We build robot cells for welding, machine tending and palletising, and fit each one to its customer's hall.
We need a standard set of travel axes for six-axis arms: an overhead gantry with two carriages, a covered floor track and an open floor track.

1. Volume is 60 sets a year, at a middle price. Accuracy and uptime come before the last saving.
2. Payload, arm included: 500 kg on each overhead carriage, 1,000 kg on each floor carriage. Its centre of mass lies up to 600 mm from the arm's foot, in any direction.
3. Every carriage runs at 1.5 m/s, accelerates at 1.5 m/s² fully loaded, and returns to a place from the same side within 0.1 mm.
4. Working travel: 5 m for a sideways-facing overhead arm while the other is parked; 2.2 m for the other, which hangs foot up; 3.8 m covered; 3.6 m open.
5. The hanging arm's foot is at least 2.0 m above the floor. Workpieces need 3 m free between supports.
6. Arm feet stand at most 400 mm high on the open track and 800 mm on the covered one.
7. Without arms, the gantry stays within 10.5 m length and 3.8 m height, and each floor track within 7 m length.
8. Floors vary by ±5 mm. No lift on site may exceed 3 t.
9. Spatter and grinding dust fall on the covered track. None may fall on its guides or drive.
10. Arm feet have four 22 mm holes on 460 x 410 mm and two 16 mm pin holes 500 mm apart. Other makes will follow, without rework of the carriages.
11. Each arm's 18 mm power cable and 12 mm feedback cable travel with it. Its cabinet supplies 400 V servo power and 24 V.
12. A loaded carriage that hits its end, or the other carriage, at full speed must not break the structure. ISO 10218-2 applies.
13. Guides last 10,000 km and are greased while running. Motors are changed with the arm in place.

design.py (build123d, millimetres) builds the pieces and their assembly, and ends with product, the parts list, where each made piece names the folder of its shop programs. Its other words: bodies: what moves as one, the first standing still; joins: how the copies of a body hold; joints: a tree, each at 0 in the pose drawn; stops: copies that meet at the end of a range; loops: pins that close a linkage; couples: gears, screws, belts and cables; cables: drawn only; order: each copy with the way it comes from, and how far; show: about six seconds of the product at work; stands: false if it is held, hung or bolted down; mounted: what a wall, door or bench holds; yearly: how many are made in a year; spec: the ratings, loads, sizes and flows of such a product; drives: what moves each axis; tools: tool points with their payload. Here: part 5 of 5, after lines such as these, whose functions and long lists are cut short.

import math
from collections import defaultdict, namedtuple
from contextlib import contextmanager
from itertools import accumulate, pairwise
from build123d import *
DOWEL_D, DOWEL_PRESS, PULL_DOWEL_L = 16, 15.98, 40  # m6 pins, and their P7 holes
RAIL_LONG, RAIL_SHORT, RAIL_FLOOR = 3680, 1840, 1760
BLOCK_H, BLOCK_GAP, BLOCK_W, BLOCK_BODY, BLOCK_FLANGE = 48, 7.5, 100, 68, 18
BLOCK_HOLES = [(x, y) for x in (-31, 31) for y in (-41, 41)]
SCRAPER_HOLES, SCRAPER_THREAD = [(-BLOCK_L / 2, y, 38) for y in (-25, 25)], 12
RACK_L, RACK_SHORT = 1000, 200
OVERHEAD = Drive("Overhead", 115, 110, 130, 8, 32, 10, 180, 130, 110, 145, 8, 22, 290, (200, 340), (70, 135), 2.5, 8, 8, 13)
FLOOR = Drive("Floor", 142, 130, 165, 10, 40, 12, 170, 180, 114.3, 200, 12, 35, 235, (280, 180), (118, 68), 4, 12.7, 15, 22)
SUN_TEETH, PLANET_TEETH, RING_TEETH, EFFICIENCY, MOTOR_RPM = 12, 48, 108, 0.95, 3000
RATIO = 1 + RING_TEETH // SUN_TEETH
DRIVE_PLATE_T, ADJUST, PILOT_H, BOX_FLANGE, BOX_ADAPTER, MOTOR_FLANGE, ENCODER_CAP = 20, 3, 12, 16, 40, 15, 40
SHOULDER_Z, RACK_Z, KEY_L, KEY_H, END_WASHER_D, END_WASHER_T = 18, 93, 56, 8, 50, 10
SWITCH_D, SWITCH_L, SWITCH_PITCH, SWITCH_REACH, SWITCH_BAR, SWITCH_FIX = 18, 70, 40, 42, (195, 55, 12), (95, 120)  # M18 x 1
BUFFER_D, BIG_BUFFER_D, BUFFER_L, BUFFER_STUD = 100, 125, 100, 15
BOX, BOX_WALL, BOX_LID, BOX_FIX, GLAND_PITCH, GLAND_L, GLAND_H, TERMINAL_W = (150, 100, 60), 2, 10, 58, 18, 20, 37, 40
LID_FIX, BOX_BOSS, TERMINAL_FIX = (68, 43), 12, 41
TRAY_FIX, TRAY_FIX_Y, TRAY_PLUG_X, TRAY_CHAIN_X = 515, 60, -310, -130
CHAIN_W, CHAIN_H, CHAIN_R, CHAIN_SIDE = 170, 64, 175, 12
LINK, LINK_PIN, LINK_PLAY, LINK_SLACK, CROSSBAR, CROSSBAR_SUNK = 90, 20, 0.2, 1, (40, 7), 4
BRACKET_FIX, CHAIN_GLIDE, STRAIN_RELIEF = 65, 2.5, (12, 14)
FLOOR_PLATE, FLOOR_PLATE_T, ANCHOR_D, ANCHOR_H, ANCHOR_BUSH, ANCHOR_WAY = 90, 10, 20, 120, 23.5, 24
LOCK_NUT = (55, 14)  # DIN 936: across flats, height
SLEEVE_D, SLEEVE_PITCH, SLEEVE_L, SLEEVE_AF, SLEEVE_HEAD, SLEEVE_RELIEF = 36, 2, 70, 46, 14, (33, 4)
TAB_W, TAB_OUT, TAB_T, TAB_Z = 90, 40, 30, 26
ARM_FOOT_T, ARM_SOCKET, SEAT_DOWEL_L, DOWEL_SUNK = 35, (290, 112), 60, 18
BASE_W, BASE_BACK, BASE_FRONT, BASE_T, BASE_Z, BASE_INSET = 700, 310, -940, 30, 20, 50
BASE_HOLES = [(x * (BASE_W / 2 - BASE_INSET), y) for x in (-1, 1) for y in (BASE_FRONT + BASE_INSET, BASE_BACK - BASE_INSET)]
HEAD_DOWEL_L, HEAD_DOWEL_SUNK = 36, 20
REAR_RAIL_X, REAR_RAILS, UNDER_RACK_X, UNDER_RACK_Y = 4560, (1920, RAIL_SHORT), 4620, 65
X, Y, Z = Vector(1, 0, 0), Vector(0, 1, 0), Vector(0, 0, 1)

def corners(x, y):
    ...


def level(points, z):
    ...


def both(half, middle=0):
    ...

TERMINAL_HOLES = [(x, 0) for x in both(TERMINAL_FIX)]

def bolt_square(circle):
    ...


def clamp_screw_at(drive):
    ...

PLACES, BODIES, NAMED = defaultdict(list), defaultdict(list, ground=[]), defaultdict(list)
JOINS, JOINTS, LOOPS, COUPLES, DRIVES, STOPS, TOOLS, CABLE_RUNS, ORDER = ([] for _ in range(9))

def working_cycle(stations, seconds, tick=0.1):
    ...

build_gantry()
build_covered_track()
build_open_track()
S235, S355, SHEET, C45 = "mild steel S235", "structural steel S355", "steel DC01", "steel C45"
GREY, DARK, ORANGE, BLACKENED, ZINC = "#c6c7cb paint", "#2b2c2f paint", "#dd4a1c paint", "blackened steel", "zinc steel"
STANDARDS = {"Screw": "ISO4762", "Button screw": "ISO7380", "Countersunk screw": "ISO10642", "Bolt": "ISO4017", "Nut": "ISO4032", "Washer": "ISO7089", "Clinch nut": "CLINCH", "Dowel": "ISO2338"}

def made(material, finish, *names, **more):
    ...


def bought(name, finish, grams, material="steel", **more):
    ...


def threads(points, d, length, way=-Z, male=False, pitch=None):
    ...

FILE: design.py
def drive_pieces(drive):
    gearbox = f"planetary gearbox {drive.frame} frame, {RATIO}:1, 3 arcmin, with key"
    motor = f"AC servo motor {drive.motor} frame, 400 V {drive.kw} kW, {drive.torque} N m, {MOTOR_RPM} rpm, 24 V brake, absolute encoder"
    box, servo = 1000 * drive.box_kg, 1000 * drive.motor_kg
    pieces = {
        "gearbox front": bought(gearbox, "aluminium", 0.2 * box, "aluminium", threads=threads(level(bolt_square(drive.circle), 0), drive.bolt, BOX_FLANGE)),
        "ring gear": bought(gearbox, "#77787b paint", 0.12 * box),
        "gearbox adapter": bought(gearbox, "aluminium", 0.2 * box, "aluminium", threads=threads(level(bolt_square(drive.motor_circle), -drive.box_l), drive.motor_bolt, 25, Z)),
        "shaft seal": bought(gearbox, "brown rubber", 20, "rubber FKM"),
        "planet carrier": bought(gearbox, "ground steel", 0.22 * box, threads=threads([(0, 0, RACK_Z)], 12, 28)),
        "planet": bought(gearbox, "steel", 0.03 * box),
        "sun shaft": bought(gearbox, "blackened steel", 0.07 * box, threads=threads([clamp_screw_at(drive) - X * 6], 6, 12, -X)),
        "output bearing": bought(gearbox, "ground steel", 0.04 * box),
        "input bearing": bought(gearbox, "ground steel", 80),
        "key": bought(f"parallel key DIN 6885 A {drive.key} x {KEY_H} x {KEY_L}", "steel", 38),
        "pinion": bought(RACK_SET, "ground steel", 1850),
        "motor housing": bought(motor, "black paint", 0.26 * servo, "aluminium"),
        "stator": bought(motor, "copper", 0.38 * servo),
        "rotor": bought(motor, "steel", 0.22 * servo),
        "brake": bought(motor, "zinc steel", 0.1 * servo),
        "motor bearing": bought(motor, "ground steel", 0.015 * servo),
        "encoder": bought(motor, "black plastic", 150, "PBT-GF30"),
    }
    return {f"{drive.name} {name}": entry for name, entry in pieces.items()}


RACK_SET = "helical rack and pinion set, module 3, 30 teeth, hardened and ground, with felt lubricating pinion"
GUIDE_SET = "profile rail 35 with long flanged ball blocks, 60.2 kN"
ROLLER_SET = "profile rail 35 with long flanged roller blocks and end scrapers, 73 kN over 100 km"
CHAIN_SET = f"energy chain {CHAIN_W} x {CHAIN_H}, pitch {LINK}, with end brackets, steel threaded bushes and strain relief"
BOX_SET = "junction box 150 x 100 x 60 IP65 with six glands and terminal strip"
sleeve_thread = lambda points, length, **more: threads(points, SLEEVE_D, length, pitch=SLEEVE_PITCH, **more)
buffer_stud = threads([(0, 0, 0)], 12, BUFFER_STUD, male=True)
switch_thread = threads([(0, 0, 0)], SWITCH_D, SWITCH_REACH, Z, True, 1)

PIECES = {
    **made(S235, GREY, "Column shaft", "Column head", "Flare front", "Flare back", "Flare side", "Beam end seat", "Beam seat", "Diaphragm", "Lower cap", "Upper cap", "Open cross tie", "Covered cross tie",
           "Stop pad", "Stop arm", "Foot pad", "Tall foot pad", "Foot web", "Hood spine", "Hood cap", "Hood rib", "Tray arm", "Tray angle"),
    **made(S355, GREY, "Lower tube left", "Lower tube right", "Upper tube left", "Upper tube right", "Open member near", "Open member far", "Covered member near", "Covered member far",
           "Open head plate", "Open tail plate", "Covered end plate",
           *(f"Rail pad {length}" for length in (*REAR_RAILS, RAIL_FLOOR)), *(f"Rack pad {length}" for length in (RACK_L, RACK_SHORT))),
    **made(S235, GREY, "Column base", threads=sleeve_thread(level(BASE_HOLES, BASE_T), BASE_T)),
    **made(S235, GREY, "Foot tab", threads=sleeve_thread([(0, 0, TAB_T)], TAB_T)),
    **made(S235, DARK, "Tray foot", threads=sleeve_thread([(0, 0, TAB_T)], TAB_T)),
    **made(C45, BLACKENED, "Levelling screw", threads=sleeve_thread([(0, 0, 0)], SLEEVE_L - SLEEVE_RELIEF[1], way=Z, male=True)),
    **made(S235, ZINC, "Cam", "Mirrored cam"),
    **made(S235, BLACKENED, "Switch bar", "Tray stand"),
    **made(S355, BLACKENED, "Floor plate", "Arm adapter"),
    **made(C45, BLACKENED, "Stop block", "Block spacer", "Adjuster", "End washer", "Overhead pinion spacer", "Floor pinion spacer"),
    **made(S355, ZINC, "Overhead drive plate", "Floor drive plate"),
    **made(S355, DARK, "Side plate", "Side roof", "Side gusset", "Buffer seat", "Hung deck", "Drive riser wide", "Drive riser narrow", "Post foot", "Post back", "Post cheek", "Buffer cheek", "Open deck", "Striker", "Drive bracket",
           "Covered deck", "Saddle top", "Saddle cheek near", "Saddle cheek far", "Saddle apron"),
    **made(S355, DARK, "Side tow plate", "Hung tow arm"),
    **made(S235, GREY, "Open tow cheek", "Open tow shelf", "Covered tow bracket", "Tow rib"),
    **made(S355, ORANGE, "Stop post"),
    **made(SHEET, GREY, "Guard", "Hood", "Hood end"),
    **made(SHEET, ORANGE, "Tray", "Tail tray", "Trough", "Long tray", "Glide rail"),
    **made("galvanised steel DX51D", ZINC, "Short glide rail"),
    **drive_pieces(OVERHEAD),
    **drive_pieces(FLOOR),
    **{f"Rail {length}": bought(GUIDE_SET, "#9a938c steel", 6.3 * length, "bearing steel") for length in (RAIL_LONG, *REAR_RAILS)},
    **{f"{kind} {length}": bought(ROLLER_SET, "#9a938c steel", 6.3 * length, "bearing steel") for kind, length in (("Roller rail", RAIL_LONG), ("Rail", RAIL_FLOOR))},
    **{f"Rack {length}": bought(RACK_SET, "#8c847d steel", 5.7 * length) for length in (RACK_L, RACK_SHORT)},
    "Guide block": bought(GUIDE_SET, "ground steel", 2060, "bearing steel", threads=threads(level(BLOCK_HOLES, BLOCK_H), 10, BLOCK_FLANGE)),
    "Roller block": bought(ROLLER_SET, "ground steel", 2400, "bearing steel", threads=threads(level(BLOCK_HOLES, BLOCK_H), 10, BLOCK_FLANGE) + threads(SCRAPER_HOLES, 4, SCRAPER_THREAD, X)),
    "Scraper": bought(ROLLER_SET, "#b3261e plastic", 15, "TPU"),
    "Lock nut": bought("thin hexagon nut DIN 936 M36 x 2", BLACKENED, 175, threads=sleeve_thread([(0, 0, LOCK_NUT[1])], LOCK_NUT[1])),
    "Felt pinion": bought(RACK_SET, "#e8e4da felt", 40, "felt"),
    "Felt pinion axle": bought(RACK_SET, ZINC, 150, threads=threads([(0, 0, DRIVE_PLATE_T)], 10, 14, male=True)),
    "Buffer": bought("cellular polyurethane buffer 100 x 100, M12 x 15, 1.5 kJ, 50 kN", "black rubber", 600, "polyurethane", threads=buffer_stud),
    "Orange buffer": bought("cellular polyurethane buffer 125 x 100, M12 x 15, 2.3 kJ, 65 kN, orange", "#dd4a1c rubber", 900, "polyurethane", threads=buffer_stud),
    "Switch": bought("fail-safe inductive proximity switch M18 x 1, 24 V, 8 mm, two monitored outputs, with lock nut", "nickel", 70, "brass", threads=switch_thread),
    "Gap sensor": bought("laser distance sensor M18 x 1, 24 V, 2 m, two switching outputs, with lock nut", "nickel", 70, "brass", threads=switch_thread),
    "Chain link": bought(CHAIN_SET, "black plastic", 280, "PA6-GF30"),
    "Chain fixed end": bought(CHAIN_SET, "black plastic", 260, "PA6-GF30"),
    "Chain moving end": bought(CHAIN_SET, "black plastic", 260, "PA6-GF30", threads=threads([(BRACKET_FIX, y, -CHAIN_H / 2) for y in both(TRAY_FIX_Y)], 6, CROSSBAR[1], Z)),
    "Grease pump": bought("electric grease pump 24 V 30 W, 1.5 l, with gauge and level contact", "white plastic", 3200, "PA6-GF30"),
    "Distributor": bought("progressive grease distributor, five outlets", ZINC, 550),
    "Junction box": bought(BOX_SET, DARK, 480, "aluminium", threads=threads(level(corners(*LID_FIX), BOX[2] - BOX_LID) + level(TERMINAL_HOLES, BOX_BOSS), 4, BOX_BOSS - BOX_WALL)),
    "Junction box lid": bought(BOX_SET, DARK, 120, "aluminium"),
    "Terminal strip": bought(BOX_SET, "grey plastic", 180, "PA6 V0"),
    "Connector": bought("heavy-duty modular connector, surface housing, 500 V 40 A, coded", "aluminium", 550, "aluminium"),
    "Inlet connector": bought("heavy-duty modular connector, bulkhead housing, 500 V 40 A, coded", "black paint", 450, "aluminium"),
    "Grommet plate": bought("cable entry plate with six split grommets and strain relief", "black plastic", 110, "PA6-GF30"),
    "Cable clamp": bought("cable clamp for three leads, on a stand", "black plastic", 45, "PA6-GF30"),
    "Earth lug": bought("ring lug DIN 46234, M6, 6 mm2, with toothed face", "tin", 4, "copper"),
    "Pull dowel": bought(f"dowel pin ISO 8735 {DOWEL_D} m6 x {PULL_DOWEL_L}, with M8 pulling thread", "ground steel", 56),
    **{f"Diamond pin {DOWEL_D}x{length}": bought(f"diamond locating pin {DOWEL_D} x {length}, hardened, shank m6, head g6", "ground steel", grams) for length, grams in ((HEAD_DOWEL_L, 44), (SEAT_DOWEL_L, 63))},
    "Floor arm": bought("customer's six-axis arm, 150 kg class", "white paint", 850_000, "cast iron", prop=True),
    "Side arm": bought("customer's six-axis arm with twin gripper, 35 kg class", "white paint", 330_000, "aluminium", prop=True),
    "Hung arm": bought("customer's six-axis arm, 12 kg class", "white paint", 250_000, "aluminium", prop=True),
    "Anchor": bought(f"bonded anchor M{ANCHOR_D} for dynamic loads, push-through, with centring bush", BLACKENED, 320, threads=threads([(0, 0, 0)], ANCHOR_D, ANCHOR_H / 2, male=True)),
    **{name: {"bought": f"{STANDARDS[kind]} {size}"} for name in PLACES for kind, _, size in [name.rpartition(" ")] if kind in STANDARDS},
}
for name in ("Nut M20", "Washer M20"):
    PIECES[name]["finish"] = BLACKENED

product = {
    "name": "Robot travel axes: overhead gantry with two carriages, covered floor track and open floor track",
    "yearly": 60,
    "pieces": PIECES,
    "bodies": BODIES,
    "joins": JOINS,
    "joints": JOINTS,  # each slide's range runs from buffer to buffer; the controller keeps 70 inside it
    "loops": LOOPS,
    "couples": COUPLES,
    "stops": STOPS,
    "drives": DRIVES,
    "tools": TOOLS,  # the payload includes the arm with its tool and work
    # Supply, for each axis, from the arm's cabinet (left out) to the connector on the fixed part; the cabinet holds a 16 A breaker for each amplifier and a 4 A fuse for each 24 V line:
    #   400 V three-phase from the axis's servo amplifier, 7 A rated and 21 A peak overhead, 11 A and 33 A on the floor: "motor" cable, 4 x 4 mm2 with the earth core, to the motor's M23 plug.
    #   24 V 1 A from the amplifier's brake output: a pair in the "motor" cable, to the spring-applied brake.
    #   5 V 0.2 A and the serial link from the amplifier's feedback input: "encoder" cable, to the M17 plug of the absolute encoder and the winding's thermistor.
    #   24 V 3 A from the cabinet's control supply: "signals" cable, 18 x 0.5 mm2, to the junction box; from there one lead to each switch, one to the gap sensor and one to the pump and its level contact.
    #   The switches go in two channels each to the amplifier's safety inputs. Over its cam the end-zone switch allows 0.5 m/s (SLS); the left cam's edge is also the home mark.
    #   A higher speed there, an overtravel switch or one of the cell's stop buttons gives safe stop 1: the motor brakes at peak torque, then both torque-off channels open and the brake falls in.
    #   After a reset a tripped overtravel switch blocks only its own direction (SDI), so that the axis is jogged off the cam.
    #   Overhead, each carriage's gap sensor acts on its own amplifier in the same two stages: 0.5 m/s with under 700 between the two buffers, safe stop 1 under 100 or when the echo fails inside 700.
    #   Protective earth: from each connector by a wire of its own to a screw in the frame, and by the "motor" cable's earth core to the motor and its carriage.
    #   "arm power" and "arm feedback" pass through to the arm's base, or to a connector where no arm is fitted.
    "cables": CABLE_RUNS,
    "order": ORDER,
    "show": working_cycle({"side": (0, -1400, 1700, 0), "hung": (0, -1800, -500, 0), "covered": (0, 1150, -2100, 0), "open": (0, 1500, -1600, 0)}, (2, 3.5, 2.5)),
    "stands": False,  # anchored, inside the cell's fence
    "mounted": NAMED["mounted"],
    "spec": {"grams": 8_410_000, "volts": 400},
}
